**Electric four-wheel carrier robot with a tipping deck**

**Purpose**
- Our robotics institute and its partner farms test driverless harvest transport in vineyards and orchards.
- They program the carrier, fit instruments to it and repair it themselves.
- 40 a year.

**Load**
- 600 kg of crates, their centre of mass up to 250 mm above the deck.
- Load area at least 1,100 × 950 mm. The outer 150 mm on each side takes 40 kg.
- Deck no higher than 500 mm, for loading by hand.
- Tips at least 40 degrees, also fully laden, and never topples.

**Size and ground**
- At most 1,300 mm wide and 1,800 mm long with the deck level.
- Turns round within a 2.6 m circle at the row's end.
- At least 90 mm of ground clearance.
- All wheels stay on the ground over 30 mm of unevenness.
- 160 kg ready to work.

**Driving**
- 1.7 kW of drive power, 51.2 V supply to suit our chargers.
- At least 3.5 km/h on the level.
- Climbs 40% slopes fully laden.
- Two hours of laden driving on level grass.

**Safety and environment**
- Rain, mud and dust all season.
- Emergency stop to ISO 13850.
- Stops when it touches a person.
- No 12 mm finger reaches the moving drive.

**Connections**
- CAN for our computers and a hand joystick, by round size 12 sockets with 8 and 5 pins.
- M8 points on the deck for lashings and instruments.

**Design reasoning**

## What 600 kg does to a light machine

I take 184 kg for the machine, so 784 kg or 7.7 kN laden. Its own centre is estimated 350 mm ahead of the rear axle and 280 up. With the load centred on the deck, the whole balances 236 mm ahead of the rear axle. On a 762 mm wheelbase the front wheels then carry 31%, or 243 kg. If one front wheel lifts, the other takes all of that, 2.4 kN.

Tipping is harder on the rear. I keep at least 15% on the front wheels, so the rear may carry 666 kg, or 3.27 kN a side.

## Choices that set the layout

| Question | Chosen | Rejected, and why |
|---|---|---|
| Turning | Skid steering: 2.34 m circle, even if it pivots about the rear axle | Front wheels steered 35 degrees: the bumper's corner sweeps about 3.6 m |
| Drive | One gearmotor a side, with a chain to the rear | A gearmotor at each wheel: 10.9 kg more a side, against 5.5 kg for sprockets, chain and idler |
| Rear tyres | Two a side | One a side: 333 kg while tipping, on a tyre rated at 350, with only 17 kg left for a side slope |
| Deck hinge | 37 mm behind the rear axle | At the deck's tail: 4.0 kN m to lift, not 1.5. 118 mm further forward: the tail strikes the ground at 45 degrees |
| Frame | Folded steel tub | Tube frame: needs separate housings for chains and electronics |

## Driving and skidding

Each 850 W motor gives 2.54 N m rated and 8.5 peak. Through a 75:1 hypoid gearbox at 90% that is 171 and 574 N m a side. The gearbox takes 600 at peak.

- Level grass, with 5% rolling resistance: 385 N × 0.203 m / 2 = 39 N m.
- 40% slope: 3,210 N × 0.203 / 2 = 326 N m.
- Laden skid turn: estimated 390 to 530 N m, still to be tested.

Slopes and turns are therefore short-time loads. Rated torque holds a laden climb of about 17%.

If the rear wheels take a side's whole torque, the chain pulls 574 / 0.061 = 9.4 kN. A 12B-1 chain breaks at about 29. Its idler slides 100 mm in a slot in the wall to take up wear.

The rear axle runs in two bearings 127 mm apart, one on the tub's wall and one on an inner carrier. The tyres' middle lies 343 mm out from the inner one, so the outer bearing takes 3.27 × 343 / 127 = 8.8 kN, and an estimated 10 in a skid turn, against 15.3 static. The 35 mm axle there sees 3.27 kN × 216 mm / 4,210 mm³ = 168 MPa while the machine stands and tips, far below the yield of hardened and tempered 42CrMo4. On the outer tyre alone it would be 238 MPa, with 11.1 kN on the bearing, and rolling reverses the stress at each turn: fatigue at the collar's 2 mm radius must be worked out. Side loads in turns are still to be tested. The front axle's inner end runs in the gearbox, which saves a bearing.

## A tub without springs

There is no suspension, so the tub must twist a little and not yield. An open channel warps. A 3 mm plate closes each end bay to a box and holds the walls against that. A lid over the full length would be stiffer, but the deck's girders swing down between the walls.

## Lifting the deck

The laden deck needs 1.48 kN m at the start. The actuator's line passes 198 mm from the hinge, so it pushes 7.5 kN of its 11. It extends 256 mm of its 265 to reach 45 degrees, in 37 s at 7 mm/s. Its screw locks itself.

Two 20 mm pins share a hinge force of about 8.3 kN. Each is held on both sides of its boss, by wall and carrier. Level, the deck rests on two rubber buffers.

At 45 degrees, a load centred 250 mm high would lie 155 mm behind the rear axle, and the machine would go over. The controller therefore works out the balance from a load-measuring pin, the actuator's position and an inclinometer. It stops raising when 15% is left in front.

## Pieces for 40 machines a year

Press tools don't pay at this number. Most pieces are laser-cut blanks, flat or with straight bends, and each sheet thickness keeps to one bend radius where it can.

| Pieces | Material | Process |
|---|---|---|
| Tub, cross plates, carriers, torsion plates | S355, 3 mm | Laser, bend, weld, powder coat |
| Deck plate, girders | S355, 1.9 and 3 mm | Laser, bend, weld, hot-dip zinc |
| Socket tubes | S235 | Saw, drill, weld |
| Axles | 42CrMo4 | Turn, mill keyways |
| Wheel spacers | S235 tube | Turn |
| Hinge pins | C45 | Turn, mill the keeper's slot, harden, grind, chrome |
| Battery trays, drain grid | S355, 1.9 mm | Laser, bend, weld, zinc plate |
| Guards, electronics case, wings | Aluminium 5052 | Laser, bend, weld the case; the rear axle covers' last bend by hand over a block, as their legs are too long for the press brake |
| Wing arms and edges, bumper profile | Aluminium 6061, 6063 | Saw, drill |
| Console | PA12 | Powder printing |

Welding moves the plates, so hinge and dowel holes are finished in a jig afterwards. Shims take up what remains. The hot-dipped deck drains through slots at its front and holes in its arch.

I buy wheels, bearings, gearmotors, chains, actuator, batteries and controls.

## Power, leads and stops

Two 25.6 V, 40 Ah batteries in series hold 2.05 kWh. They sit outside the tub, between the wheels. A 100 A fuse, an isolator and a contactor feed the motor controller. Controls stand in a gasketed case on the tub's floor, which cools them. Leads enter through grommets and run through notches in the cross plates. One thick cable loops round the tail to the console on the deck.

Stop button and bumper each have two channels. Either removes torque and sets the brakes. Two contacts also bar driving unless the deck is level. At full speed the cushion is too short to stop in, so an obstacle sensor first slows the machine to 0.4 m/s. The plain sensor chosen must give way to a safety-rated one for outdoor use, with a second at the tail: steep climbs go tail first, and creeping all the way could overheat the motors.

## Assembly and service

1. Weld, jig-drill and coat the tub, then fit case and actuator.
2. Fit inner bearings, sprockets and gearmotors, push in the axles from outside, and cover the rear ones.
3. Thread each open chain through the cross plates, close its link, and fit the guards. Screw the drain grid under the front axles.
4. Hang the battery boxes, pin the deck, then fit wheels, wings and console post.

With the deck raised, each chain cover lifts out after two screws. A prop must then hold the deck, not the actuator alone. Taking the deck off is slower: the rear wheels must come off first. The controller is programmed by USB, under the case's lid.

## Check against the brief

| Target | Verdict |
|---|---|
| 40 a year | Not yet shown: no press tools are needed, but the welding hours for nearly one machine a week must be added up |
| 600 kg | To be tested; bearings and actuator hold it by the figures above, the tyres too except on the slope below |
| Load area 1,100 × 950 mm | Met for crates: 1,224 mm ahead of the post, 1,101 wide. They must span a 225 mm opening. The wings lie 11 mm lower than the deck and take 50 kg each: on one arm alone, 490 N × 155 mm / 1,040 mm³ = 73 MPa of the 240 it yields at |
| Deck height 500 mm | Met: 447 mm |
| Tip 40 degrees | Missed fully laden: 21 degrees with the load centred 250 high, about 30 at 100 high. Up to 150 kg, centred 150 high, reaches 45. Feet let down 250 mm behind the rear axle must take over the rear tyres' load, and the controller must sense that before it raises further. At 45 the deck moves the machine's own centre back by an estimated 30 mm, and (184 × 570 + 600 × 95) / (784 × 1,012) = 20% stays in front |
| Never topples | To be tested, also from full speed onto a ramp, and tail first over a crest, where braking takes more weight off the front wheels. The laden centre lies 599 mm up, so with the nose uphill the machine would go over on a 40% slope. The controller therefore stops it at 20%, where (236 − 0.2 × 599) / 762 = 15% stays in front, and then lets it only creep back the way it came: after backing over a crest, further down would be steeper. Tipping depends on the controller too, which won't raise on side slopes over 10 degrees. One fault in it or its sensors could topple the machine, so an independent second limit must be added |
| Width 1,300, length 1,800 mm | Met: 1,150 and about 1,630 mm. The bumpers asked for below may take the width to 1,300 |
| Turning circle 2.6 m | 2.34 m by size, but not shown laden: the skid may take 530 of the 574 N m a side, by estimate. If it proves to take more, a stronger gearbox with a higher ratio is needed: up to 87:1 still leaves 3.5 km/h. The wider front bumper asked for below needs its corners cut back 100 mm: 2 × √(1,125² + 550²) = 2.50 m |
| Ground clearance 90 mm | Met on unloaded tyres: 110 mm under the bolt heads. Laden they may squash by 20, which must be measured |
| 30 mm unevenness | To be tested; a wheel is estimated to lift at 40 |
| 160 kg | Missed: about 184, and feet, bumpers, tailgate, prop, outer axle covers and safety-rated sensors will add to it. Axles, bearings and chain drives alone are about 33. I see no cheap cure; what weight can the buyer handle? |
| 1.7 kW, 51.2 V | Met: 2 × 850 W, 2 × 25.6 V |
| 3.5 km/h | Met: 4.1 at 4,000 rpm |
| 40% slope, laden | To be tested, tail first. It takes 1.9 times the rated torque, so how long the motors can climb before they overheat must be worked out. With the nose uphill the front wheels would carry nothing there, and about 30% is the limit. Above 20% the controller therefore keeps the tail uphill, both climbing and descending, with (762 − 236 − 240) / 762 = 38% on the upper wheels. If one of those lifts, one front tyre takes half of 784 × 0.93, or 365 kg, against its 350: its rating at walking pace must be checked |
| Two hours | To be tested: 385 N × 1.13 m/s / 0.77 efficiency = 0.57 kW. With 0.06 kW for brakes and controls, 1.64 kWh usable lasts 2.6 h without turns |
| Rain and mud | To be tested; the console's panel parts are the doubtful seals, and its two sockets need caps |
| Emergency stop | Missed in colour: the red button's grey box must be yellow. The rest is to be tested to ISO 13850 |
| Stop on touch | Missed at the sides, ahead of the tyres and in reverse, where there is no bumper. At the bumper to be tested, from 0.4 m/s. Bumpers must span both full ends and both sides, within 1,300 mm of width, the rear one on the deck's tail, out of the way of tipping. There and beside the tyres only about 50 mm of cushion fits (at 45 degrees the tail's then clears the ground by 80 − 50 × 0.71 = 45 mm), so turns, and reverse near people, must be held to 0.2 m/s |
| 12 mm finger | Missed outside the tub: 119 mm of each front axle and 39 mm of each rear one turn bare between bearing and wheel. How covers there are held, clear of tyres and bearing screws, must be worked out. Inside, the 52 mm hole below the front axles would let a finger in, so a grid with 8 mm slots closes it and still drains the bay. The rear axles would lie bare under the deck's opening; covers over them and their inner ends leave gaps of at most 8 mm, and the drains below are 10 mm wide. Else to be tested, above all at the front sprockets |
| Sockets, M8 points | Met: size 12 sockets with 8 and 5 pins, and 16 fixing holes of 9 mm |

Three more weak spots remain. The level deck clears the tyres by only about 12 mm, and by less when a laden wheel lifts; the least gap must be worked out, and the deck raised if they touch. The post is no load stop, so crates must be lashed. A tailgate must hold any left loose. One motor lead needs a cable grip nearer its motor.

## Not yet fit to tip or drive near people

The model below lacks the feet, the wider bumpers, the safety-rated sensors, the tailgate, the deck's prop, the axle covers outside the tub, the second tipping and slope limit, the sockets' caps, the yellow stop box and the motor lead's nearer grip. All hold up its release, and so does the weight until the buyer answers.

design.py (build123d, millimetres) builds the pieces and their assembly, and ends with product, the parts list, where each made piece names the folder of its shop programs. Its other words: bodies: what moves as one, the first standing still; joins: how the copies of a body hold; joints: a tree, each at 0 in the pose drawn; flexible: thin and springy; stops: copies that meet at the end of a range; loops: pins that close a linkage; couples: gears, screws, belts and cables; rolls: how it runs on the floor; cables: drawn only; order: each copy with the way it comes from, and how far; show: about six seconds of the product at work; set: formed after fitting; along: threaded on before the wire is fixed; bends: pressed aside as the other moves; carries: the load of its use; yearly: how many are made in a year; spec: the ratings, loads, sizes and flows of such a product; drives: what moves each axis; tools: tool points with their payload; unit: two parts of one bought reducer or screw. Part 1 of 4:

FILE: design.py
"""Four-wheel skid-steer carrier with a tipping deck. The front is at -x, the left side at -y."""

import math
from copy import deepcopy

from build123d import *


# Stock
PLATE, SHEET, SKIN, LUG = 3.04, 1.9, 1.21, 4.76
PLATE_R, SHEET_R, SKIN_R = 3.5, 2, 1.5  # inside bend radii
SEAM, BEVEL = 0.1, 0.5  # fit-up gap of a welded joint, chamfer of a turned end
EDGE_BREAK, BEND_CLEAR = 0.3, 0.5  # open cut edges of pieces too large to tumble are brushed; beside a flange they stand back from its bend
DIE_R = 0.5  # outer corners of the extrusions
M4_HOLE, M6_HOLE, M8_HOLE = 4.5, 6.6, 9
WELD_NUTS, WELD_HOLE = {6: (11, 5, 0.75), 8: (14, 6.5, 0.9), 12: (19, 10, 1.4)}, {6: 8, 8: 10.5, 12: 14.8}  # DIN 929: across flats, height, pilot's height; the pilot's hole
SIDES = (-1, 1)  # left, right

# Wheels: 16 x 6.50-8 on 8 inch rims
FRONT_Y, INNER_Y, OUTER_Y = 390, 310, 490  # middle of each tyre
TYRE_R, BEAD_R, BEAD_Y, LUGS = 203, 101.6, 68.5, 15
AXLE_X, AXLE_Z = 381, TYRE_R
HUB_IN, HUB_OUT, HUB_D = -62, -8, 46  # from the tyre's middle, outward
INNER_HUB_D = 50
STATIONS = [(x, side) for x in (-AXLE_X, AXLE_X) for side in SIDES]
WHEELS = [(x, side, y) for x, y in ((-AXLE_X, FRONT_Y), (AXLE_X, OUTER_Y)) for side in SIDES]
INNER_WHEELS = [(AXLE_X, side, INNER_Y) for side in SIDES]

# Tub
TUB_Y, TUB_Z, NOSE_X, TAIL_X = 165, 118, -592, 545
WALL_Y, FLOOR_Z = TUB_Y - PLATE, TUB_Z + PLATE  # its inner faces
FLOOR_X, NOSE_SEAM_X, NOSE_R = -474, -545, 10
NOSE_LOW, NOSE_TOP, BROW_Z, WALL_Z = 153, 270, 359, 346
SKID_Z, SKID_X = FLOOR_Z + PLATE_R, -568  # where the wall's lower edge starts and stops rising
SKID_ANGLE = math.degrees(math.atan2(NOSE_LOW - SKID_Z, FLOOR_X - SKID_X))
WALL_OUTLINE = [(FLOOR_X, TUB_Z), (TAIL_X, TUB_Z), (TAIL_X, WALL_Z, 60), (-180, WALL_Z, 20), (-205, BROW_Z, 20), (-487, BROW_Z, 28), (-510, 315, 30),
                (SKID_X, NOSE_TOP), (NOSE_X, NOSE_TOP), (NOSE_X, NOSE_LOW), (SKID_X, NOSE_LOW), (FLOOR_X, SKID_Z)]
SPARE_HOLES = [(-475, 336, 13), (-443, 336, 7), (-424, 336, 12), (-221, 333, 12), (-28, 332, 5), (0, 332, 5), (500, 318, 9)]  # x, z, diameter
CROSS_X, CROSS_TOP, NOTCH_Y, NOTCH_Z = (-455, -310.5, 310.5, 455), 200, 28, 177  # a bulkhead, two cross members and a bulkhead
BRACE_TOP = 283  # of the rear bulkhead's ears
CARRIER_Y, CARRIER_TOP, CARRIER_HOLE = 38, 314, 48
WALL_WINDOW, WALL_WINDOW_Z = (260, 80), 212  # behind the battery box: it saves weight and shows the chain's slack
DRAINS, DRAIN_D = [(-200, 0), (AXLE_X, 0), (AXLE_X, -90), (AXLE_X, 90), (496, 0)], 10  # one in each bay, too narrow for a finger
CIRCLIP_HOLE = 52  # the front axles' circlips go in through it, and it drains their bay
FRONT_FALL, REAR_FALL = 10, 6  # a torsion plate closes each end bay to a box, which keeps the open tub from twisting; both fall to the rear, in degrees
REAR_TORSION_Z, LUG_SLOT = NOTCH_Z - 6, (LUG + 0.4, 82)  # where the rear one starts; the front one's slots for the pivot lugs
SKID_DRAINS, REAR_DRAIN_Y = [(-12, y) for y in (-90, 0, 90)], 100  # out of the nose's box, and off the rear torsion plate
REAR_X, REAR_TOP, TRUNK_Z, CHARGE_AT = TAIL_X - PLATE - 4, 232, 190, (45, 205)  # rear plate, with the console's cable and the charging socket
ISOLATOR_AT, ISOLATOR_HOLE = (-55, 200), 22  # in the rear plate, where a hand reaches it under the loaded deck
TOW_X, TOW_Z = -608, 187
CORNER_D, CORNER_H, CORNER_UP, CORNER_BEVEL = 14.287, 66, 296, 1
CORNER_AT = (NOSE_X + PLATE + CORNER_D / 2, 146)

# Axles, bearings and chains
SHAFT_D, HUB_BORE, SEAT_PLAY, THREAD_D, THREAD_L = 35, 30, 0.01, 20, 32  # h7 seats: 35 for bearings, sprockets and inner wheels, 30 for the other wheels; M20 ends
FRONT_BAR, REAR_BAR, SHOULDER_R, HUB_ROOT = 41.275, 44.45, 2, 1  # the collars, and the radii at the roots of the 35 and the 30 seats
AXLE_CLIP_D, AXLE_CLIP_W, AXLE_CLIP_AT = 33, 1.6, 3.5  # groove for DIN 471, 35 x 1.5
KEYS, KEY_L, GEAR_KEY_L = {HUB_BORE: (8, 7, 11, 18.3), SHAFT_D: (10, 8, 12.5, 20.8)}, 50, 80  # DIN 6885 A: width, height, and floor and roof from the axis
CENTRE_DEPTH = 5
CENTRE_R = CENTRE_DEPTH * math.tan(math.radians(30))  # 60 degree centre holes
UCF_SIDE, UCF_BOLTS, UCF_FLANGE, UCF_RING, UCF_HEIGHT, UCF_GRUB, GRUB_ANGLES = 117, 92, 16, 1.5, 44.4, 38.2, (-60, 60)  # UCF207
UCF_RIM, GRUB_D, BEARING_GRUB_L, SPROCKET_GRUB_L = 46.1, 8, 8, 12
DOWEL_D, DOWEL_L, DOWEL_X = 6, 20, 52  # two spring pins locate each bearing housing, in holes that are drilled in a jig after welding
AXLE_HOLE = 62  # the sprocket's hub lies in it until the axle is pushed in
COLLAR_Y = TUB_Y + UCF_HEIGHT
SHIM_STACK = 3  # on the axles and at the hinge: each stack is picked, from 0 to 6, to suit the frames as welded and coated
FRONT_START, REAR_START = 22 - SHIM_STACK, CARRIER_Y - 4 - SHIM_STACK  # inner ends of the stub axles
SLEEVE_END, SLEEVE_D, DUAL_SPACER_D, SLEEVE_PLAY = 440, 38.1, 41.275, 0.2
CHAIN_PITCH, ROLLER_D, CHAIN_H, TEETH, IDLER_TEETH, CHAIN_Y = 19.05, 12.07, 16.13, 20, 13, 136.5  # ISO 606 12B-1
CHAIN_INSIDE, CHAIN_PLATES, CHAIN_PIN_D, CHAIN_PIN_L = 11.68, 19.6, 5.72, 22.7
PITCH_R, IDLER_R = (CHAIN_PITCH / 2 / math.sin(math.pi / teeth) for teeth in (TEETH, IDLER_TEETH))
CHAIN_RUN = round(2 * AXLE_X / CHAIN_PITCH)
CHAIN_LINKS = 2 * CHAIN_RUN + TEETH
LINK_X, LINK_PIN_L, LINK_CLIP_T = AXLE_X - 4.5 * CHAIN_PITCH, 24.4, 1  # the connecting link, in the upper run under the chain cover
TOOTH_W, SPROCKET_HUB, SPROCKET_GRUB = 11.1, 60, 16
SPROCKET_IN, SPROCKET_OUT = -13.5, TUB_Y + UCF_RING - CHAIN_Y  # its hub's ends, from the chain; the outer one lies against the bearing's ring
IDLER_X, IDLER_Z, IDLER_TRAVEL = AXLE_X - 8 * CHAIN_PITCH, AXLE_Z + PITCH_R + IDLER_R, 100  # at the foot of its slot it has taken up 43 of chain, 2.3%
IDLER_STUD, IDLER_STUD_L, IDLER_NECK, IDLER_SLOT, IDLER_JOURNAL = 16, 26, 16.5, 17, 26  # the stud's square neck slides in the slot
IDLER_TRACK, IDLER_TRACK_Z = (60, 18, 200), 235  # a channel that stiffens the slotted wall: width, flange, length
IDLER_COVER_SCREWS = [(-11, -72), (11, -72)]  # from the track's middle
SLIDE, SLIDE_SCREWS, SLIDE_PILOT = (600, 30, 12), (-260, 0, 260), 3.2  # the strip under the chain's lower run
GUARD_Y, GUARD_TOP, GUARD_EDGE, GUARD_TAB_X, GUARD_TAB_W, GUARD_SCREW_Z = 119.5, 288, 153, 155, 24, 274
GUARD_STEP, GUARD_SLOT, GUARD_HOOD, GUARD_HOOD_Z = 271, 48, 102, 353  # under the hinge boss; over the rear axle and its key; over the idler
GUARD_LOW, GUARD_BEND, GUARD_GAP = FLOOR_Z + 2, SKIN + SKIN_R, 2  # each side's guard is in three, with these gaps: chain guard, chain cover and tail guard
HOOD_FRONT, HOOD_REAR, CHAIN_COVER_END = IDLER_X - GUARD_HOOD / 2, IDLER_X + GUARD_HOOD / 2, AXLE_X + 14  # the cover ends 7 ahead of the hinge boss
LEDGE_W, LEDGE_OUT, LEDGE_SCREWS = 44, 26, [(-11, 17), (11, 17)]  # the idler track's top, which carries the chain cover; the screws along the wall and out from it
LEDGE_TOP = GUARD_HOOD_Z - SKIN - IDLER_TRACK_Z  # from the track's middle
TAIL_GUARD_SCREWS = [(131, 251), (146, 251)]  # y and z, in the rear bulkhead's ear
SLIDE_Y = GUARD_Y + SKIN + 0.5 + SLIDE[1] / 2  # its edge keeps the guard's apron off the chain
CLIP_X, CLIP_Y, CLIP_UP = (-410, -300), 142, 6  # cable clips on the guards
CLINCH_HOLE = 5.4  # for M4 self-clinching nuts
GRID, GRID_SLOT, GRID_PITCH, GRID_SCREW = (86, 60), (36, 8), 14, 35  # under the circlip hole: no finger passes its slots
AXLE_COVER, AXLE_COVER_Y, AXLE_COVER_SCREW = (29, 38), 93, 42  # over the rear axle, from its inner bearing to the chain guard: half the room inside, and length along the axle
END_COVER_W, END_COVER_ROOM, END_COVER_SCREWS = 48, 6, [(-12, 69), (12, 69)]  # over the rear axle's inner end; the screws, from the axle, lie above the bearing
SPROCKET_KEY, HUB_KEY = CHAIN_Y + SPROCKET_OUT - KEY_L / 2 - 0.5, (HUB_IN + HUB_OUT) / 2  # the keys' middles

GEAR_Y, GEAR_HALF, GEAR_W, GEAR_TOP, MOTOR_Z, GEAR_FACE, GEAR_RATIO = 74, 68, 84, 118, 70, 98, 75
GEAR_FEET, GEAR_NOSE, GEAR_BOSS_R, GEAR_KEY = (100, 60), 136, 44, GEAR_Y - 2
GEAR_BEARING = (50, 80, 16)  # 6010
MOTOR_SIDE, MOTOR_BOLTS, MOTOR_FLANGE, MOTOR_L, MOTOR_END = 90, 100, 10, 125, 188
MOTOR_SOCKETS = [(0, 20, 16), (-22, -12, 11), (22, -12, 11)]  # power, brake, encoder: across, up, diameter
FRONT_KEYS = [(GEAR_KEY, GEAR_KEY_L, SHAFT_D), (SPROCKET_KEY, KEY_L, SHAFT_D), (FRONT_Y + HUB_KEY, KEY_L, HUB_BORE)]  # middle, length, seat
REAR_KEYS = [(SPROCKET_KEY, KEY_L, SHAFT_D), (INNER_Y + HUB_KEY, KEY_L, SHAFT_D), (OUTER_Y + HUB_KEY, KEY_L, HUB_BORE)]

# Battery boxes: they only shed the rain and drain at their corners; batteries and converters are sealed themselves
TRAY_L, TRAY_Y, TRAY_H, TRAY_SLOT, TRAY_BOLT_Z = 340, 368, 58, (196, 26), 147
TRAY_CHEEK, TRAY_EAR = 127, 34  # height of the cheeks at the tub, and width of the inner wall's ears, which rise with them
TRAY_BOLTS = [*((x, TRAY_BOLT_Z) for x in (-80, 0, 80)), *((end * (TRAY_L / 2 - 16), TUB_Z + TRAY_CHEEK - 17) for end in SIDES)]  # three behind the slot, and one in each ear
TRAY_MID = (TUB_Y + TRAY_Y) / 2
COVER_L, COVER_Y, COVER_LOW, COVER_TOP, EAR, EAR_LOW = 335, 365.6, 132, 352, 28, 285  # lifted 45, a cover leaves sideways under the level deck
COVER_BOLT = (182, 318)
BATTERY, BATTERY_Y, TERMINAL_X, TERMINAL_Y, TERMINAL_H = (260, 168, 180), 270, 85, 35, 22
PAD_T, PAD_SQUEEZE = 3, 0.8  # the strap presses the battery into its foam pad
BATTERY_Z = TUB_Z + SHEET + PAD_T - PAD_SQUEEZE
STRAP_W, STRAP_BOLT, STRAP_RECESS = 30, 150, 3
LEAD_Z = BATTERY_Z + BATTERY[2] + 15
WALL_GROMMETS = [(-60, LEAD_Z), (TERMINAL_X, LEAD_Z), (-225, 292)]
GROMMET_HOLE, GROMMET_BORE = 16, 10
CONVERTER_Y, CONVERTER_Z, CONVERTER_SCREWS = 240, 272, 116  # inboard of the front tyre, and below the cover's bolt

# Deck, drawn about its hinge: x along it, z up from the hinge's axis
HINGE_X, HINGE_Z = 418, 292
TILT, FULL_TILT = 8.5, 45
DECK_FRONT, DECK_REAR, DECK_Y, DECK_TOP = -886, 410, 320, 155
DECK_UNDER = DECK_TOP - SHEET
FASCIA, SKIRT, FASCIA_SLOT_Y = 49, 24, 168
OPENING_X, OPENING_Y = -153, 112.5
TUBE_H, TUBE_W, TUBE_WALL, TUBE_R = 31.75, 76.2, 1.5, 3
TUBE_Z = DECK_UNDER - TUBE_H / 2
FRONT_TUBE, MID_TUBE, REAR_TUBE = DECK_FRONT + 2 + TUBE_W / 2, DECK_FRONT + 362, DECK_REAR - 2 - TUBE_W / 2
ARM_X = (DECK_FRONT + 17, MID_TUBE, DECK_REAR - 17)  # of the wings' arms: the end ones bear next to their sockets' side walls
LASHING_HOLES = [(ARM_X[0], 251), (-822, 294), (-822, 168)]  # the uphill ones: for M8 eye bolts, right through plate and socket tube, the first through the wing arm too
FIXING_HOLES = [*LASHING_HOLES, (-596, 290), (-430, 275), (-390, 132), (-156, 280), (254, 280)]
STAKE_PIN_Y = 296  # a pin hole over the middle socket, for what is plugged in when the wings are off
SILL, SILL_TIP, SILL_IN = (58, 15), 3, 10  # length and depth of the plate under each wide socket's mouth; it tapers and stands back from the mouth, to clear the front tyre
GIRDER_Y, ARCH_X = OPENING_Y + PLATE / 2, -262
KNEE_R, HEEL_R = 40, 30  # where the girder's leg meets its beam and its lower chord
BOSS_D, BUSH_OD, BUSH_L, BUSH_FLANGE, HINGE_D, END_PLAY = 31.75, 24, 20, 2, 20, 0.3
GUSSET_W, GUSSET_TIP, GUSSET_L, GUSSET_LEAN = 35, 8, 210, 45
BOSS_GAP = SHIM_STACK + END_PLAY + BUSH_FLANGE  # from each end of a boss to carrier or wall
BOSS_Y = CARRIER_Y + BOSS_GAP
BOSS_L = WALL_Y - BOSS_GAP - BOSS_Y
PIN_PLAY = 0.06
HINGE_PIN_Y, HINGE_PIN_L, KEEPER_BITE, KEEPER_BOLTS, KEEPER_UP = CARRIER_Y - 9, 149, 4, 56, 18  # the boss comes down between the keeper's nuts
REST_Y, REST_BOSS_D, REST_BOSS_H, BUFFER_D, BUFFER_H, STUD_L = 141, 25.4, 15, 40, 30, 23
REST_Z = TUBE_Z - TUBE_H / 2 - REST_BOSS_H - BUFFER_H
CHANNEL, BRACKET_L, BUFFER_SQUEEZE = (76.2, 34.925, 6.35), 46, 2  # the rest bracket's height, flange and wall; the actuator draws the level deck onto it
SENSOR_Y, SENSOR_Z, SENSOR_SCREWS, SENSOR_LEAD, SMALL_GROMMET = -100, TUBE_Z - 3, 100, 20, 10
SENSOR_LEAD_Y, ARCH_LEAD_Z = SENSOR_Y + SENSOR_LEAD, 100

# Wings
WING_FRONT, WING_REAR, WING_IN, WING_OUT = DECK_FRONT - 2, DECK_REAR + 10, DECK_Y + 2, 525
ARM, ARM_W, ARM_WALL, ARM_IN, ARM_BOLT_Y, ARM_RIVETS = 19.05, 25.4, 2.5, 156, 170, (360, 480)
ARM_Z = TUBE_Z - TUBE_H / 2 + TUBE_WALL + ARM / 2
WING_TOP = ARM_Z + ARM / 2 + SHEET
ARM_HEAD_HOLE, ARM_POCKET, RIVET_HOLE = 13, 11, 4.1
TONGUE_X, TONGUE_W, TONGUE_Y, TONGUE_SLOT = (-220, 84), 40, DECK_Y - 10, (44, 3.4)  # the wing's inner edge rests in the deck's skirt
WING_MID, WING_L = (WING_FRONT + WING_REAR) / 2, WING_REAR - WING_FRONT
EDGE, EDGE_WALL, EDGE_FIN, EDGE_DROP = 25.4, 2, 19, 18  # a square tube with a fin that lies on the sheet; how far it hangs below the sheet's top
EDGE_RIVET_IN, EDGE_RIVETS = 11, [132 * (k + 0.5) for k in range(-5, 5)]

# Actuator
PIVOT_X, PIVOT_Z, EYE_X, EYE_Z = -538, 228, -374, 100  # the pivot in the tub, the eye on the deck
EYE_D, EYE_W, FORK_Y = 16, 25, 13
LUG_EYE = 25.4 * 41 / 64  # the lugs are drilled first and welded on a jig pin, which holds their eyes in line to 0.2: the pins have 0.3 of play in them
BARREL_END, BARREL_R, ROD_D, ROD_L = 431, 18, 22, 513
DECK_SWITCH, DECK_SWITCH_X, BAND = (30, 16, 28), 112, (12, 0.4)  # under the tube, where the nut stands when the deck is level
PEG_D, PEG_DOWN = 5, 20  # keeps the load pin from turning
SHIM_T = 0.5  # sets the pin's end play to the fork as welded and coated
CLIP_GROOVE = 2 * (FORK_Y + LUG) + SHIM_T + 0.3  # from under the pin's head

# Bumper
BUMPER_W, BUMPER_Z, BUMPER_H, BUMPER_DEPTH, PROFILE_T, BUMPER_GAP, BUMPER_BOLT_Y = 630, 243, 70, 112, 16, 24, 115
PROFILE_X, BUMPER_LEAD_Y, BUMPER_SPACER_D = NOSE_X - BUMPER_GAP, 60, 31.75
PROFILE_WALL, PROFILE_SLOT = 3, 8.2
STRIP, STRIP_X, STRIP_LEAD = (10, BUMPER_W - 40, 24), -95, 6.8  # the switching strip lies in the cushion's nose

# Control post, drawn about the root of its upright plate. It is no load stop: crates are lashed to the deck's fixing holes before they are tipped.
POST_X, POST_W, POST_NECK, POST_H, HOOD, VISOR, VISOR_ANGLE, POST_FOOT = 388, 300, 220, 256, 62, 64, 48, 50
POST_T, POST_R = 4.76, 7.2
POST_BOLT_X, POST_BOLT_Y, POST_PAD = 360, 70, (70, 220)
POST_Z = DECK_UNDER + PLATE
STATION_Y, STATION_Z, STATION, STATION_SCREWS = 103, 143, (64, 84, 58), [(0, -34), (0, 34)]  # the stop button on the left, the key switch on the right
KEY_SCREWS, STATION_COLLAR = [*STATION_SCREWS, (-22, 34), (22, 34)], 73
TIE_SLOTS, TIE_SLOT = [(0, 224), (78, 57)], (11, 5)
VISOR_SLOT, VISOR_SLOTS, VISOR_HOLE, VISOR_HOLES = (18, 5), (31, 28, 10), 10, (48, 76, 4)  # each row: how far down the visor, pitch, number
CONSOLE_AT, CONSOLE, CONSOLE_WALL, CONSOLE_SCREWS = (0, 62), (110, 88, 54), 3, (90, 68)
CONSOLE_BOSS = 9
CONSOLE_PARTS = [(0, 0), (-36, 0), (36, 0), (-26, 27), (26, 27)]  # display, joystick socket, CAN socket, reset button, back-off button
TERMINAL_BLOCK, TERMINALS_AT = (60, 16, 12), (0, -31, CONSOLE[2] - CONSOLE_WALL)
PANEL_D, PANEL_HOLE, TRUNK_D, TRUNK_HOLE, TRUNK_OUT, LEAD_OUT = 16, 16.4, 17, 25.4, 27, 16  # the last two: how far from the post the cables leave
GLAND_D, GLAND_H, GLAND_THREAD = 25, 30, 9  # M25 x 1.5

# Electronics
CASE_X, CASE_L, CASE_W, CASE_H, CASE_LIP = 155, 270, 200, 111, 18
GASKET_T, LID_GAP, LID_SPACER_D = 3, 2, 8  # the lid comes down on spacers, and squeezes the foam by a third
UNIT_PLATE = (260, 190, 6.35)
CASE_FLOOR, LID_Z = FLOOR_Z + SHEET, FLOOR_Z + CASE_H + LID_GAP
UNIT_Z = CASE_FLOOR + UNIT_PLATE[2]
CASE_BOLTS = [(x, side * 42) for x in (37, 204) for side in SIDES]
LID_SCREWS = [*((x, side * (CASE_W / 2 + 10)) for x in (-110, 0, 110) for side in SIDES), *((end * (CASE_L / 2 + 10), 0) for end in SIDES)]
ENTRY_Z, ENTRY_PITCH, ENTRY_HOLE = 208, 13.5, (180, 18)
ENTRY_BORES = [6, 8, 7, 12, 5, 5, 5, 5, 5, 12, 5, 8, 6]  # each grips its cable
REAR_LEAD_Y, REAR_LEAD_Z, REAR_LEAD_D = -24, 195, 6
POWER_LEAD_Y, POWER_LEAD_Z, POWER_LEAD_D = 12, 213, 8  # to the isolator and back
FOOT_T = 3
CONTROLLER_AT, FUSE_AT, DRIVER_AT, CONTACTOR_AT, RELAY_AT, BOARD_AT, BLOCK_AT = (120, 24), (120, -73), (56, -73), (184, -73), (250, -54), (240, 44), (37, 0)
BLOCK_SCREWS, BLOCK_H, BLOCK_WAYS = [(0, -27), (0, 27)], 24, {"actuator": -16, "charging": -8, "minus": 0, "24 V": 8, "12 V": 16}
INCLINOMETER_AT, INCLINOMETER_SCREWS, INCLINOMETER_H = (37, 70), [(0, -17), (0, 17)], 16
CONTROLLER_SCREWS = [(x, y) for x in (-63, 63) for y in (-63, 63)]
FUSE_SCREWS, DRIVER_SCREWS, CONTACTOR_SCREWS, RELAY_SCREWS = [(0, -15), (0, 15)], [(-22, 0), (22, 0)], [(-23, -16), (23, 16)], [(0, -35), (0, 35)]
UNIT_SCREWS = [(x + u, y + v) for (x, y), screws in ((CONTROLLER_AT, CONTROLLER_SCREWS), (FUSE_AT, FUSE_SCREWS), (DRIVER_AT, DRIVER_SCREWS), (CONTACTOR_AT, CONTACTOR_SCREWS), (RELAY_AT, RELAY_SCREWS), (BLOCK_AT, BLOCK_SCREWS),
                                                      (INCLINOMETER_AT, INCLINOMETER_SCREWS)) for u, v in screws]
BOARD, BOARD_T, STANDOFF_H = (76, 96), 1.6, 16
BOARD_PLUGS = {"supply": (-29, -27), "left brake": (-29, -9), "right brake": (-29, 9), "controller": (-29, 27), "contactor": (29, -27), "stop": (29, -9), "driver": (29, 9), "console": (29, 27)}
BOARD_SCREWS = [(x, y) for x in (-33, 33) for y in (-43, 43)]

ISO_PITCH = {3: 0.5, 4: 0.7, 6: 1, 8: 1.25, 12: 1.75, 16: 2, 20: 2.5}
FLANGE_HEADS = {6: (10, 6.6, 14.2), 8: (13, 8.1, 18), 12: (16, 11.5, 26.6), 16: (24, 16, 34.5)}  # across flats, height, flange
BASE = (Align.CENTER, Align.CENTER, Align.MIN)
TOP = (Align.CENTER, Align.CENTER, Align.MAX)
X, Y, Z = Vector(1, 0, 0), Vector(0, 1, 0), Vector(0, 0, 1)


# Sketches that many pieces use

def outline(points):
    """A polygon; a third number rounds that corner."""
    corners = [Vector(*p[:2]) for p in points]
    arcs, ends = [], []
    for k, (point, corner) in enumerate(zip(points, corners)):
        if len(point) == 2:
            ends.append((corner, corner))
            continue
        back, on = (corners[k - 1] - corner).normalized(), (corners[(k + 1) % len(corners)] - corner).normalized()
        half, r = math.radians(back.get_angle(on)) / 2, point[2]
        ends.append((corner + back * r / math.tan(half), corner + on * r / math.tan(half)))
        arcs.append(Edge.make_three_point_arc(ends[-1][0], corner + (back + on).normalized() * (r / math.sin(half) - r), ends[-1][1]))
    lines = [Edge.make_line(a[1], b[0]) for a, b in zip(ends, ends[1:] + ends[:1]) if (a[1] - b[0]).length > 1e-6]
    face = Face(Wire(arcs + lines))
    return Sketch([face if face.normal_at().Z > 0 else -face])


def bent(points, thick, radius):
    """The section of a bent strip. Its metal lies left of the line through the points."""
    line = [Vector(p) for p in points]
    ways = [(b - a).normalized() for a, b in zip(line, line[1:])]
    right, left = [], []
    for p, before, after in zip(line, [ways[0], *ways], [*ways, ways[-1]]):
        q = p + Z.cross(before + after) * thick / (1 + before.dot(after))
        turn = before.cross(after).Z
        radii = [(), ()] if abs(turn) < 1e-6 else [(radius + thick,), (radius,)][::1 if turn > 0 else -1]
        right.append((p.X, p.Y, *radii[0]))
        left.append((q.X, q.Y, *radii[1]))
    return outline(right + left[::-1])


def half_section(points):
    """Radius and height of a round piece, to revolve about z."""
    return Plane.XZ * outline(points)


def ring(bore, outer, z0, z1):
    return half_section([(bore / 2, z0), (outer / 2, z0), (outer / 2, z1), (bore / 2, z1)])


def bevelled_ring(bore, outer, length, c=BEVEL):
    r, big = bore / 2, outer / 2
    return half_section([(r + c, 0), (big - c, 0), (big, c), (big, length - c), (big - c, length), (r + c, length), (r, length - c), (r, c)])


def holes(places, d):
    with BuildSketch() as pattern:
        with Locations(*places):
            Circle(d / 2)
    return pattern.sketch


def grid(x, y, dx, dy):
    return [(x + i * dx / 2, y + k * dy / 2) for i in SIDES for k in SIDES]


def box_section(w, h, wall, r):
    with BuildSketch() as section:
        RectangleRounded(w, h, r)
        RectangleRounded(w - 2 * wall, h - 2 * wall, r - wall, mode=Mode.SUBTRACT)
    return section.sketch


def keyed_bore(d, key, top):
    with BuildSketch() as bore:
        Circle(d / 2)
        Rectangle(top, key, align=(Align.MIN, Align.CENTER))
    return bore.sketch


def pan(length, width, height, thick, radius, walls=SIDES):
    """A folded pan with both end walls and the side walls named. The walls meet corner to corner, with open seams."""
    bend = thick + radius
    y0, y1 = (side * (width / 2 - bend * (side in walls)) for side in SIDES)
    with BuildPart() as part:
        ends = bent([(-length / 2, height), (-length / 2, 0), (length / 2, 0), (length / 2, height)], thick, radius)
        extrude(Plane.XZ.offset(-y0) * ends, y1 - y0, dir=Y)
        for side in walls:
            section = bent([(0, 0), (width / 2, 0), (width / 2, height)], thick, radius)
            extrude(Plane.YZ.rotated((0, 0, 90 - 90 * side)) * section, length / 2 - bend, both=True)
            with Locations((0, side * (width - thick) / 2, bend)):
                Box(length - 2 * thick - 2 * SEAM, thick, height - bend, align=BASE)
            with Locations(*[(end * (length - thick) / 2, side * (width / 2 - thick - SEAM) / 2, bend) for end in SIDES]):
                Box(thick, width / 2 - thick - SEAM, height - bend, align=BASE)
    return part.part


def cut_edges(piece, thick, but=()):
    """Where the two sides of a sheet end: at its outline, its windows and its holes. but: the diameters of holes to leave out."""
    sides = [face for face in piece.faces() if 2 * face.area > thick * sum(edge.length for edge in face.edges())]
    borders = [edge for face in sides for edge in face.edges() if not (edge.is_closed and round(2 * edge.radius, 2) in but)]
    return [edge for edge in borders if borders.count(edge) == 1]


def drain_edges(piece):
    return [edge for edge in piece.edges() if edge.is_closed and round(2 * edge.radius, 2) == DRAIN_D]


# Tub

def idler_slot():
    """About the idler's highest place."""
    top, low = IDLER_SLOT / 2 + 1, -IDLER_TRAVEL - IDLER_SLOT / 2 - 1
    return outline([(-IDLER_SLOT / 2, low, 1.5), (IDLER_SLOT / 2, low, 1.5), (IDLER_SLOT / 2, top, 1.5), (-IDLER_SLOT / 2, top, 1.5)])


def make_tub(brushed=True):
    with BuildPart() as tub:
        section = bent([(-TUB_Y, BROW_Z), (-TUB_Y, TUB_Z), (TUB_Y, TUB_Z), (TUB_Y, BROW_Z)], PLATE, PLATE_R)
        extrude(Plane.YZ.offset(NOSE_SEAM_X) * section, TAIL_X - NOSE_SEAM_X, dir=X)
        extrude(Plane.XZ * outline(WALL_OUTLINE), TUB_Y + 1, both=True, mode=Mode.INTERSECT)
        with BuildSketch(Plane.XZ):
            for x, z, d in SPARE_HOLES:
                add(holes([(x, z)], d))
            for x in (-AXLE_X, AXLE_X):
                add(holes([(x, AXLE_Z)], AXLE_HOLE))
                add(holes(grid(x, AXLE_Z, UCF_BOLTS, UCF_BOLTS), WELD_HOLE[12]))
                add(holes([(x + k * DOWEL_X, AXLE_Z) for k in SIDES], DOWEL_D))
            add(holes([(HINGE_X, HINGE_Z)], HINGE_D))
            add(holes([(HINGE_X + k * KEEPER_BOLTS / 2, HINGE_Z + KEEPER_UP) for k in SIDES], WELD_HOLE[6]))
            add(holes([*TRAY_BOLTS, *((k * COVER_BOLT[0], COVER_BOLT[1]) for k in SIDES)], WELD_HOLE[8]))
            add(holes(WALL_GROMMETS, GROMMET_HOLE))
            add(holes([(k * GUARD_TAB_X, GUARD_SCREW_Z) for k in SIDES], M4_HOLE))
            add(holes([(IDLER_X + x, IDLER_TRACK_Z + z) for x, z in IDLER_COVER_SCREWS], M6_HOLE))
            with Locations((IDLER_X, IDLER_Z)):
                add(idler_slot())
            with Locations((0, WALL_WINDOW_Z)):
                RectangleRounded(*WALL_WINDOW, 30)
        extrude(amount=TUB_Y + 1, both=True, mode=Mode.SUBTRACT)
        with BuildSketch(Plane.XY.offset(TUB_Z)):
            add(holes([p for side in SIDES for p in grid(-AXLE_X, side * GEAR_Y, *GEAR_FEET)], M8_HOLE))
            add(holes(CASE_BOLTS, M6_HOLE))
            add(holes([(x, side * SLIDE_Y) for x in SLIDE_SCREWS for side in SIDES], M4_HOLE))
            add(holes(DRAINS, DRAIN_D))
            add(holes([(-AXLE_X, 0)], CIRCLIP_HOLE))
            add(holes([(k * GRID_SCREW - AXLE_X, 0) for k in SIDES], 4))  # tapped
            add(holes([(AXLE_X + k * AXLE_COVER_SCREW, side * AXLE_COVER_Y) for side in SIDES for k in SIDES], M4_HOLE))
        extrude(amount=PLATE, mode=Mode.SUBTRACT)
        if brushed:
            chamfer(cut_edges(tub.part, PLATE, but=(*WELD_HOLE.values(), HINGE_D, DOWEL_D, 4)), EDGE_BREAK)  # the weld nuts' seats, the jig's holes and the tapped ones stay square
    return tub.part


def make_nose_plate(brushed=True):
    with BuildPart() as nose:
        plan = bent([(NOSE_SEAM_X, TUB_Y), (NOSE_X, TUB_Y), (NOSE_X, -TUB_Y), (NOSE_SEAM_X, -TUB_Y)], PLATE, NOSE_R)
        extrude(plan, BROW_Z, dir=Z)
        extrude(Plane.XZ * outline(WALL_OUTLINE), TUB_Y + 1, both=True, mode=Mode.INTERSECT)
        with BuildSketch(Plane.YZ.offset(NOSE_X)):
            add(holes([(side * BUMPER_BOLT_Y, BUMPER_Z) for side in SIDES], M8_HOLE))
            add(holes([(BUMPER_LEAD_Y, BUMPER_Z)], GROMMET_HOLE))
        extrude(amount=PLATE, mode=Mode.SUBTRACT)
        if brushed:
            chamfer(cut_edges(nose.part, PLATE), EDGE_BREAK)
    return nose.part


SKID_LAP = PLATE_R / math.sin(math.radians(SKID_ANGLE))  # how far it runs on over the floor
SKID_L = (FLOOR_X - NOSE_X - PLATE - SEAM) / math.cos(math.radians(SKID_ANGLE))


def make_skid_plate(brushed=True):
    wide, narrow = WALL_Y - SEAM, WALL_Y - PLATE_R - 0.5
    with BuildPart() as skid:
        extrude(outline([(-SKID_L, -wide, NOSE_R), (-2, -wide), (-2, -narrow), (SKID_LAP, -narrow), (SKID_LAP, narrow), (-2, narrow), (-2, wide), (-SKID_L, wide, NOSE_R)]), PLATE, dir=Z)
        extrude(holes(SKID_DRAINS, DRAIN_D), PLATE, mode=Mode.SUBTRACT)
        if brushed:
            chamfer(drain_edges(skid.part), EDGE_BREAK)
    return skid.part


FRONT_TORSION_X = CROSS_X[0] - PLATE / 2 - SEAM - PLATE * math.sin(math.radians(FRONT_FALL))  # the lower edge of each torsion plate at its bulkhead
REAR_TORSION_X = CROSS_X[3] + PLATE / 2 + SEAM
FRONT_TORSION_L = (FRONT_TORSION_X - NOSE_X - PLATE - SEAM) / math.cos(math.radians(FRONT_FALL))
REAR_TORSION_L = (REAR_X - SEAM - REAR_TORSION_X - PLATE * math.sin(math.radians(REAR_FALL))) / math.cos(math.radians(REAR_FALL))
REAR_DRAIN_Z = REAR_TORSION_Z - REAR_TORSION_L * math.sin(math.radians(REAR_FALL)) + PLATE + DRAIN_D / 2


def make_front_torsion_plate():
    """It drops over the pivot lugs' heads and lies on their tails. Rain runs off it through the bulkhead's notch."""
    y, (wide, deep) = WALL_Y - SEAM, LUG_SLOT
    with BuildPart() as plate:
        with BuildSketch():
            add(outline([(-FRONT_TORSION_L, -y, NOSE_R), (0, -y), (0, y), (-FRONT_TORSION_L, y, NOSE_R)]))
            with Locations(*[(-FRONT_TORSION_L, side * (FORK_Y + LUG / 2)) for side in SIDES]):
                RectangleRounded(2 * deep, wide, 2, mode=Mode.SUBTRACT)
        extrude(amount=PLATE)
    return plate.part


def make_rear_torsion_plate():
    """It lies below the cables, the gland's nut and the isolator."""
    with BuildPart() as plate:
        with BuildSketch():
            Rectangle(REAR_TORSION_L, 2 * (WALL_Y - SEAM), align=(Align.MIN, Align.CENTER))
        extrude(amount=PLATE)
    return plate.part


def cross_outline(crown):
    """A plate across the tub, notched in the middle for cables. crown: y and z of its top on one side, from the wall inward."""
    y = WALL_Y - SEAM
    half = [(y - 6, FLOOR_Z), (y, FLOOR_Z + 6), *crown, (NOTCH_Y, crown[-1][1], 4), (NOTCH_Y, NOTCH_Z, 10)]
    return outline([(side * y, z - FLOOR_Z, *corner) for side in SIDES for y, z, *corner in half[::side]])


def make_cross_member():
    with BuildPart() as member:
        with BuildSketch():
            add(cross_outline([(WALL_Y - SEAM, CROSS_TOP)]))
            with Locations(*[(side * CHAIN_Y, AXLE_Z - PITCH_R - FLOOR_Z) for side in SIDES]):
                RectangleRounded(34, 32, 4, mode=Mode.SUBTRACT)  # the chain's lower run is threaded through while its link is open
        extrude(amount=PLATE / 2, both=True)
    return member.part


def make_front_bulkhead():  # its ears close the chain guards' ends
    with BuildPart() as bulkhead:
        extrude(cross_outline([(WALL_Y - SEAM, GUARD_TOP), (GUARD_Y, GUARD_TOP, 4), (GUARD_Y, CROSS_TOP, 6)]), PLATE / 2, both=True)
    return bulkhead.part


def make_rear_bulkhead():  # its ears brace wall and carrier against the hinge's end thrust; the girder swings between them
    outer = [(WALL_Y - SEAM, BRACE_TOP), (GUARD_Y, BRACE_TOP, 4), (GUARD_Y, CROSS_TOP, 6)]
    inner = [(CARRIER_Y + 27, CROSS_TOP, 6), (CARRIER_Y + 11, BRACE_TOP, 4)]
    with BuildPart() as bulkhead:
        with BuildSketch():
            add(cross_outline([*outer, *inner]))
            add(holes([(side * y, z - FLOOR_Z) for side in SIDES for y, z in TAIL_GUARD_SCREWS], M4_HOLE), mode=Mode.SUBTRACT)
        extrude(amount=PLATE / 2, both=True)
    return bulkhead.part


def make_rear_plate(brushed=True):
    y, high = WALL_Y - SEAM, REAR_TOP - FLOOR_Z
    with BuildPart() as plate:
        with BuildSketch():
            add(outline([(6 - y, 0), (y - 6, 0), (y, 6), (y, high), (-y, high), (-y, 6)]))
            add(holes([(0, TRUNK_Z - FLOOR_Z)], TRUNK_HOLE), mode=Mode.SUBTRACT)
            add(holes([(CHARGE_AT[0], CHARGE_AT[1] - FLOOR_Z)], PANEL_HOLE), mode=Mode.SUBTRACT)
            add(holes([(ISOLATOR_AT[0], ISOLATOR_AT[1] - FLOOR_Z)], ISOLATOR_HOLE + 0.4), mode=Mode.SUBTRACT)
            add(holes([(side * REAR_DRAIN_Y, REAR_DRAIN_Z - FLOOR_Z) for side in SIDES], DRAIN_D), mode=Mode.SUBTRACT)
        extrude(amount=PLATE)
        if brushed:
            chamfer(drain_edges(plate.part), EDGE_BREAK)
    return plate.part


def make_bearing_carrier():
    x0, x1 = CROSS_X[2] + PLATE / 2 + SEAM, CROSS_X[3] - PLATE / 2 - SEAM
    with BuildPart() as carrier:
        with BuildSketch():
            add(outline([(x0, FLOOR_Z), (x1, FLOOR_Z), (x1, CARRIER_TOP, 25), (HINGE_X - 20, CARRIER_TOP, 25), (x0, AXLE_Z + UCF_SIDE / 2 + 3, 15)]))
            add(holes([(AXLE_X, AXLE_Z)], CARRIER_HOLE), mode=Mode.SUBTRACT)
            add(holes([(AXLE_X + x, AXLE_Z + z) for x, z in END_COVER_SCREWS], 4), mode=Mode.SUBTRACT)  # tapped
            add(holes(grid(AXLE_X, AXLE_Z, UCF_BOLTS, UCF_BOLTS), WELD_HOLE[12]), mode=Mode.SUBTRACT)
            add(holes([(AXLE_X + k * DOWEL_X, AXLE_Z) for k in SIDES], DOWEL_D), mode=Mode.SUBTRACT)
            add(holes([(HINGE_X, HINGE_Z)], HINGE_D), mode=Mode.SUBTRACT)
        extrude(amount=PLATE / 2, both=True)
    return carrier.part


def make_idler_track():
    """Its web lies on z = 0, and y is up."""
    wide, flange, length = IDLER_TRACK
    with BuildPart() as track:
        extrude(Plane.XZ * bent([(-wide / 2, flange), (-wide / 2, 0), (wide / 2, 0), (wide / 2, flange)], PLATE, PLATE_R), length / 2, both=True)
        extrude(Plane.YZ * bent([(length / 2, 0), (LEDGE_TOP, 0), (LEDGE_TOP, LEDGE_OUT)], PLATE, PLATE_R), LEDGE_W / 2, both=True)
        extrude(Pos(0, IDLER_Z - IDLER_TRACK_Z) * idler_slot(), PLATE, mode=Mode.SUBTRACT)
        extrude(holes(IDLER_COVER_SCREWS, 4), PLATE, mode=Mode.SUBTRACT)  # tapped
        extrude(Plane.XZ.offset(-LEDGE_TOP) * holes(LEDGE_SCREWS, 4), PLATE, mode=Mode.SUBTRACT)  # tapped
    return track.part


def make_idler_cover():  # keeps fingers out of the slot
    foot, low, top, high = IDLER_COVER_SCREWS[0][1] - 12, IDLER_Z - IDLER_TRAVEL - IDLER_TRACK_Z - 21, IDLER_Z - IDLER_TRACK_Z + 23, IDLER_STUD_L
    with BuildPart() as cover:
        section = bent([(foot, PLATE), (low, PLATE), (low, high), (top, high), (top, PLATE + 3)], SKIN, SKIN_R)
        extrude(Plane.YZ * section, IDLER_TRACK[0] / 2 - PLATE - PLATE_R - 0.5, both=True)
        extrude(holes(IDLER_COVER_SCREWS, M4_HOLE), PLATE + SKIN, mode=Mode.SUBTRACT)
    return cover.part


def make_towing_lug():
    root = NOSE_X - TOW_X
    with BuildPart() as lug:
        with BuildSketch():
            add(outline([(root, -18), (root, 18), (-16, 15, 14), (-16, -15, 14)]))
            Circle(6, mode=Mode.SUBTRACT)
        extrude(amount=LUG / 2, both=True)
    return lug.part


def make_pivot_lug():
    """A keel: it stands on the skid plate and the floor, between the nose plate and the front bulkhead."""
    slope = math.radians(SKID_ANGLE)
    front, rear = NOSE_X + PLATE, CROSS_X[0] - PLATE / 2
    skid = [(x, SKID_Z + (FLOOR_X - x) * math.tan(slope) + PLATE / math.cos(slope)) for x in (front, FLOOR_X + SKID_LAP + 2)]
    corners = [*skid, (skid[1][0], FLOOR_Z), (rear, FLOOR_Z), (rear, NOTCH_Z)]
    with BuildPart() as lug:
        with BuildSketch():
            add(outline([*((x - PIVOT_X, z - PIVOT_Z) for x, z in corners), (24, -46, 12), (19, 26, 19), (front - PIVOT_X, -6)]))
            Circle(LUG_EYE / 2, mode=Mode.SUBTRACT)
            add(holes([(0, -PEG_DOWN)], PEG_D + 0.5), mode=Mode.SUBTRACT)
        extrude(amount=LUG / 2, both=True)
    return lug.part


def make_corner_post():
    r = CORNER_D / 2
    with BuildPart() as post:
        revolve(half_section([(0, 0), (r, 0), (r, CORNER_H - CORNER_BEVEL), (r - CORNER_BEVEL, CORNER_H), (0, CORNER_H)]), Axis.Z)
    return post.part


def make_rest_bracket():  # its lower flange closes the notch in the chain guard, and the cables run through it
    high, flange, wall = CHANNEL
    half = [(high / 2, 0), (high / 2, flange), (high / 2 - wall, flange), (high / 2 - wall, wall)]
    with BuildPart() as bracket:
        extrude(Plane.YZ * outline([(side * y, z) for side in SIDES for y, z in half[::side]]), BRACKET_L / 2, both=True)
    return bracket.part


# Axles and chain drive

def axle_steps(start, bar, wheel_seats, seat_end):
    """Radius and y along a stub axle, from its inner end. wheel_seats: where each starts, its diameter and the radius at its root."""
    r, big, thread, end = (SHAFT_D - SEAT_PLAY) / 2, bar / 2, THREAD_D / 2, seat_end + THREAD_L
    steps = [(r - 1.5, start), (r, start + 2.5), (r, COLLAR_Y, SHOULDER_R), (big - BEVEL, COLLAR_Y), (big, COLLAR_Y + BEVEL)]
    for y, d, root in wheel_seats:
        r = (d - SEAT_PLAY) / 2
        steps += [(big, y - BEVEL), (big - BEVEL, y), (r, y, root)]
        big = r
    return [*steps, (r, seat_end - 1), (r - 1, seat_end), (thread, seat_end), (thread, end - 2), (thread - 2, end)]


FRONT_AXLE = axle_steps(FRONT_START, FRONT_BAR, [(FRONT_Y + HUB_IN, HUB_BORE, HUB_ROOT)], SLEEVE_END - 4)
REAR_AXLE = axle_steps(REAR_START, REAR_BAR, [(INNER_Y + HUB_IN, SHAFT_D, SHOULDER_R), (OUTER_Y + HUB_IN - 4, HUB_BORE, 1.5)], OUTER_Y + HUB_OUT - 2)


def make_key(length, seat):
    wide, high, floor, _ = KEYS[seat]
    with BuildPart() as part:
        with BuildSketch(Plane.YZ.offset(floor)):
            SlotOverall(length, wide, rotation=90)
        extrude(amount=high)
    return part.part


def stub_axle(steps, keys):
    start, end = steps[0][1], steps[-1][1]
    keyways = [Pos(0, 0, middle) * make_key(length, seat) for middle, length, seat in keys]
    with BuildPart() as axle:
        revolve(half_section([(0, start + CENTRE_DEPTH), (CENTRE_R, start), *steps, (CENTRE_R, end), (0, end - CENTRE_DEPTH)]), Axis.Z)
        add(keyways, mode=Mode.SUBTRACT)
        revolve(ring(AXLE_CLIP_D, REAR_BAR, start + AXLE_CLIP_AT, start + AXLE_CLIP_AT + AXLE_CLIP_W), Axis.Z, mode=Mode.SUBTRACT)
    return axle.part


def make_front_axle():
    return stub_axle(FRONT_AXLE, FRONT_KEYS)


def make_rear_axle():
    return stub_axle(REAR_AXLE, REAR_KEYS)


def hub_bore(seat):
    wide, _, _, roof = KEYS[seat]
    return keyed_bore(seat, wide, roof)


SLEEVE_L, DUAL_SPACER_L = SLEEVE_END - FRONT_Y - HUB_OUT, OUTER_Y + HUB_IN - INNER_Y - HUB_OUT


def make_wheel_sleeve():
    with BuildPart() as sleeve:
        revolve(bevelled_ring(HUB_BORE + SLEEVE_PLAY, SLEEVE_D, SLEEVE_L), Axis.Z)
    return sleeve.part


def make_dual_spacer():
    with BuildPart() as spacer:
        revolve(bevelled_ring(SHAFT_D + SLEEVE_PLAY, DUAL_SPACER_D, DUAL_SPACER_L), Axis.Z)
    return spacer.part


def make_bearing_housing():
    """UCF207 with its insert's outer ring."""
    bore = UCF_RIM / 2 + 0.05
    with BuildPart() as housing:
        with BuildSketch():
            RectangleRounded(UCF_SIDE, UCF_SIDE, (UCF_SIDE - UCF_BOLTS) / 2)
            add(holes(grid(0, 0, UCF_BOLTS, UCF_BOLTS), 14), mode=Mode.SUBTRACT)
            add(holes([(0, k * DOWEL_X) for k in SIDES], DOWEL_D), mode=Mode.SUBTRACT)
        extrude(amount=UCF_FLANGE)
        with Locations((0, 0, UCF_FLANGE)):
            Cone(45, 42, 18, align=BASE)
        extrude(Plane.YZ * holes([(0, 25)], 6), -52)  # grease nipple
        revolve(half_section([(0, 0), (46, 0), (46, 9), (bore, 9), (bore, 29), (34, 29), (34, 34), (0, 34)]), Axis.Z, mode=Mode.SUBTRACT)
    return housing.part

def make_bearing_ring():
    r, big = SHAFT_D / 2, UCF_RIM / 2
    with BuildPart() as inner:
        revolve(half_section([(r + SHOULDER_R, UCF_RING), (big, UCF_RING), (big, UCF_HEIGHT), (r + SHOULDER_R, UCF_HEIGHT), (r, UCF_HEIGHT - SHOULDER_R), (r, UCF_RING + SHOULDER_R)]), Axis.Z)
        for angle in GRUB_ANGLES:
            extrude(Rot(0, 0, angle) * (Plane.YZ * holes([(0, UCF_GRUB)], GRUB_D)), -UCF_RIM, mode=Mode.SUBTRACT)
    return inner.part


def chain_wheel(teeth, pitch_r, first):
    """first: the angle at which a roller lies."""
    seat = ROLLER_D / 2 + 0.15
    with BuildSketch() as wheel:
        Circle(pitch_r + 4)
        with PolarLocations(pitch_r, teeth, first):
            add(outline([(-seat, -seat, seat), (0, -seat), (6, -seat - 3.6), (6, seat + 3.6), (0, seat), (-seat, seat, seat)]), mode=Mode.SUBTRACT)
    return wheel.sketch


def make_sprocket():
    with BuildPart() as sprocket:
        extrude(chain_wheel(TEETH, PITCH_R, 90), TOOTH_W / 2, both=True)
        revolve(Pos(0, 0, SPROCKET_IN) * bevelled_ring(SHAFT_D - 0.4, SPROCKET_HUB, SPROCKET_OUT - SPROCKET_IN, 1.2), Axis.Z)
        extrude(hub_bore(SHAFT_D), SPROCKET_OUT, both=True, mode=Mode.SUBTRACT)
        extrude(Plane.YZ * holes([(0, SPROCKET_GRUB)], GRUB_D), -SPROCKET_HUB / 2, mode=Mode.SUBTRACT)
    return sprocket.part


def make_idler():
    with BuildPart() as idler:
        extrude(chain_wheel(IDLER_TEETH, IDLER_R, 0), TOOTH_W / 2, both=True)
        Cylinder(IDLER_JOURNAL / 2 + 0.05, TOOTH_W, mode=Mode.SUBTRACT)
    return idler.part


def make_idler_stud():
    """With the inner ring of the idler's ball bearing."""
    r, half, wall, thread = IDLER_JOURNAL / 2, TOOTH_W / 2 + 0.1, WALL_Y - CHAIN_Y, IDLER_STUD / 2
    end = wall + IDLER_STUD_L
    with BuildPart() as stud:
        revolve(half_section([(0, -half - 3), (r + 2, -half - 3), (r + 2, -half), (r, -half), (r, half), (r + 2, half), (r + 2, wall - 6), (18, wall - 6), (18, wall), (thread, wall), (thread, end - 1), (thread - 1, end), (0, end)]), Axis.Z)
        with BuildSketch(Plane.XY.offset(wall)):
            RectangleRounded(IDLER_NECK, IDLER_NECK, 2)
        extrude(amount=2 * PLATE - 1)
    return stud.part


def chain_pins():
    """The pins, from the top of the rear sprocket round its back."""
    half = [Vector(AXLE_X, 0) + Vector(0, PITCH_R).rotate(Axis.Z, -360 * k / TEETH) for k in range(TEETH // 2)]
    half += [Vector(AXLE_X - k * CHAIN_PITCH, -PITCH_R) for k in range(CHAIN_RUN)]
    return half + [-p for p in half]


def make_chain():
    with BuildPart() as chain:
        with BuildSketch(Plane.XY.offset(CHAIN_INSIDE / 2), Plane.XY.offset(-CHAIN_PLATES / 2)):  # the link plates as two bands
            SlotCenterToCenter(2 * AXLE_X, 2 * PITCH_R + CHAIN_H)
            SlotCenterToCenter(2 * AXLE_X, 2 * PITCH_R - CHAIN_H, mode=Mode.SUBTRACT)
        extrude(amount=(CHAIN_PLATES - CHAIN_INSIDE) / 2)
        with Locations(*chain_pins()):
            Cylinder(ROLLER_D / 2, CHAIN_INSIDE)
            Cylinder(CHAIN_PIN_D / 2, CHAIN_PIN_L)
        extrude(holes([(LINK_X + k * CHAIN_PITCH / 2, PITCH_R) for k in SIDES], CHAIN_PIN_D), CHAIN_PIN_L, both=True, mode=Mode.SUBTRACT)  # its ends, for the connecting link
    return chain.part


def make_connecting_link():  # its two plates are drawn with the chain's bands
    with BuildPart() as link:
        extrude(Plane.XY.offset(-CHAIN_PIN_L / 2) * holes([(k * CHAIN_PITCH / 2, 0) for k in SIDES], CHAIN_PIN_D), LINK_PIN_L)
        with BuildSketch(Plane.XY.offset(CHAIN_PLATES / 2)):  # the spring clip
            SlotCenterToCenter(CHAIN_PITCH, 12)
            SlotOverall(CHAIN_PITCH - CHAIN_PIN_D - 2, 5, mode=Mode.SUBTRACT)
        extrude(amount=LINK_CLIP_T)
    return link.part


def make_chain_slide():
    length, wide, thick = SLIDE
    with BuildPart() as slide:
        Box(length, wide, thick, align=BASE)
        extrude(holes([(x, 0) for x in SLIDE_SCREWS], SLIDE_PILOT), thick, mode=Mode.SUBTRACT)
    return slide.part


def guard_top(height, edge):
    """A guard's top, bent outward from its apron."""
    return bent([(edge, height), (GUARD_Y, height), (GUARD_Y, height - 10)], SKIN, SKIN_R)


def make_right_chain_guard():
    """From the front bulkhead to the idler's hood. It lifts out under the raised deck, once the leads that cross it are drawn back."""
    front, start, end = CROSS_X[0] + 4, CROSS_X[1] + 5, HOOD_FRONT - GUARD_GAP
    high, under = AXLE_Z + GEAR_BOSS_R + 2, GUARD_TOP - GUARD_BEND
    with BuildPart() as guard:
        extrude(Plane.XZ.offset(-GUARD_Y) * outline([(front, under), (front, high, 5), (start, high, 5), (start, GUARD_LOW, 5), (end, GUARD_LOW, 5), (end, under)]), SKIN, dir=Y)
        extrude(Plane.YZ.offset(front) * guard_top(GUARD_TOP, GUARD_EDGE), end - front, dir=X)
        tab = bent([(WALL_Y, GUARD_SCREW_Z - 9), (WALL_Y, GUARD_TOP), (GUARD_EDGE - 5, GUARD_TOP)], SKIN, SKIN_R)
        for k in SIDES:
            extrude(Plane.YZ.offset(k * GUARD_TAB_X) * tab, GUARD_TAB_W / 2, both=True)
        extrude(Plane.XZ.offset(-WALL_Y) * holes([(k * GUARD_TAB_X, GUARD_SCREW_Z) for k in SIDES], CLINCH_HOLE), SKIN, mode=Mode.SUBTRACT)
        with Locations((HINGE_X + MID_TUBE, GUARD_Y + 6.5, GUARD_TOP)):
            Box(BRACKET_L + 4, 40, 2 * SKIN, align=(Align.CENTER, Align.MIN, Align.MAX), mode=Mode.SUBTRACT)  # passes the rest bracket on its way in
    return guard.part


def make_right_chain_cover():
    """Over idler, connecting link and rear sprocket. No cable crosses it: with the deck raised and two screws out, it lifts straight up."""
    left, right, slot, under = HOOD_FRONT + GUARD_BEND, HOOD_REAR - GUARD_BEND, GUARD_SLOT / 2, GUARD_TOP - GUARD_BEND
    notch = [(CROSS_X[2] + 5 * k, z, 4) for k in SIDES for z in (GUARD_LOW, CROSS_TOP + 6)[::-k]]
    apron = [(left, GUARD_LOW, 5), *notch, (AXLE_X - slot, GUARD_LOW, 5), (AXLE_X - slot, AXLE_Z + slot, slot - 1), (CHAIN_COVER_END, AXLE_Z + slot, 3), (CHAIN_COVER_END, under),
             (right, under), (right, GUARD_HOOD_Z - GUARD_BEND), (left, GUARD_HOOD_Z - GUARD_BEND)]
    ledge = [(IDLER_X + k * LEDGE_W / 2, *corner) for k in SIDES for corner in ((GUARD_EDGE,), (TUB_Y + LEDGE_OUT, 4))[::-k]]
    with BuildPart() as cover:
        extrude(Plane.XZ.offset(-GUARD_Y) * outline(apron), SKIN, dir=Y)
        extrude(Plane.YZ.offset(left) * guard_top(GUARD_HOOD_Z, WALL_Y - 3), right - left, dir=X)
        extrude(Plane.YZ.offset(HOOD_REAR) * guard_top(GUARD_TOP, GUARD_EDGE), CHAIN_COVER_END - HOOD_REAR, dir=X)
        hood = bent([(HOOD_REAR, GUARD_TOP + 4), (HOOD_REAR, GUARD_HOOD_Z), (HOOD_FRONT, GUARD_HOOD_Z), (HOOD_FRONT, GUARD_TOP + 4)], SKIN, SKIN_R)
        extrude(Plane.XZ.offset(-GUARD_Y - 7) * hood, GUARD_EDGE - GUARD_Y - 7, dir=Y)
        with BuildSketch(Plane.XY.offset(GUARD_HOOD_Z)):
            add(outline(ledge))
            add(holes([(IDLER_X + x, TUB_Y + y) for x, y in LEDGE_SCREWS], M4_HOLE), mode=Mode.SUBTRACT)
        extrude(amount=-SKIN)
    return cover.part


def make_right_tail_guard():
    """The little that lies under the hinge boss, behind the rear axle. It stays in for chain work."""
    front, slot, back = CHAIN_COVER_END + GUARD_GAP, AXLE_X + GUARD_SLOT / 2, CROSS_X[3] - PLATE / 2
    step, tail, under = HINGE_X + 2, back - GUARD_BEND, GUARD_STEP - GUARD_BEND
    apron = [(slot, GUARD_LOW, 5), (tail, GUARD_LOW, 5), (tail, under), (front + 12, under), (front, GUARD_STEP + 10), (front, AXLE_Z + 20, 5), (slot, AXLE_Z + 8, 5)]
    with BuildPart() as guard:
        extrude(Plane.XZ.offset(-GUARD_Y) * outline(apron), SKIN, dir=Y)
        extrude(Plane.YZ.offset(step) * guard_top(GUARD_STEP, GUARD_EDGE + 2), tail - step, dir=X)
        extrude(Plane.XY.offset(TAIL_GUARD_SCREWS[0][1]) * bent([(back - 10, GUARD_Y), (back, GUARD_Y), (back, GUARD_EDGE + 2)], SKIN, SKIN_R), 12, both=True)
        extrude(Plane.YZ.offset(back) * holes(TAIL_GUARD_SCREWS, CLINCH_HOLE), -SKIN, mode=Mode.SUBTRACT)
    return guard.part


def make_guard_foot():  # closes the guard's slot under the rear axle
    half, high = GUARD_SLOT / 2 + 8, AXLE_Z - GUARD_SLOT / 2 - FLOOR_Z
    with BuildPart() as foot:
        with BuildSketch():
            add(outline([(-half, 0), (half, 0), (half, high + 16, 4), (-half, high + 16, 4)]))
            add(holes([(0, AXLE_Z - FLOOR_Z)], GUARD_SLOT), mode=Mode.SUBTRACT)
        extrude(amount=PLATE / 2, both=True)
    return foot.part
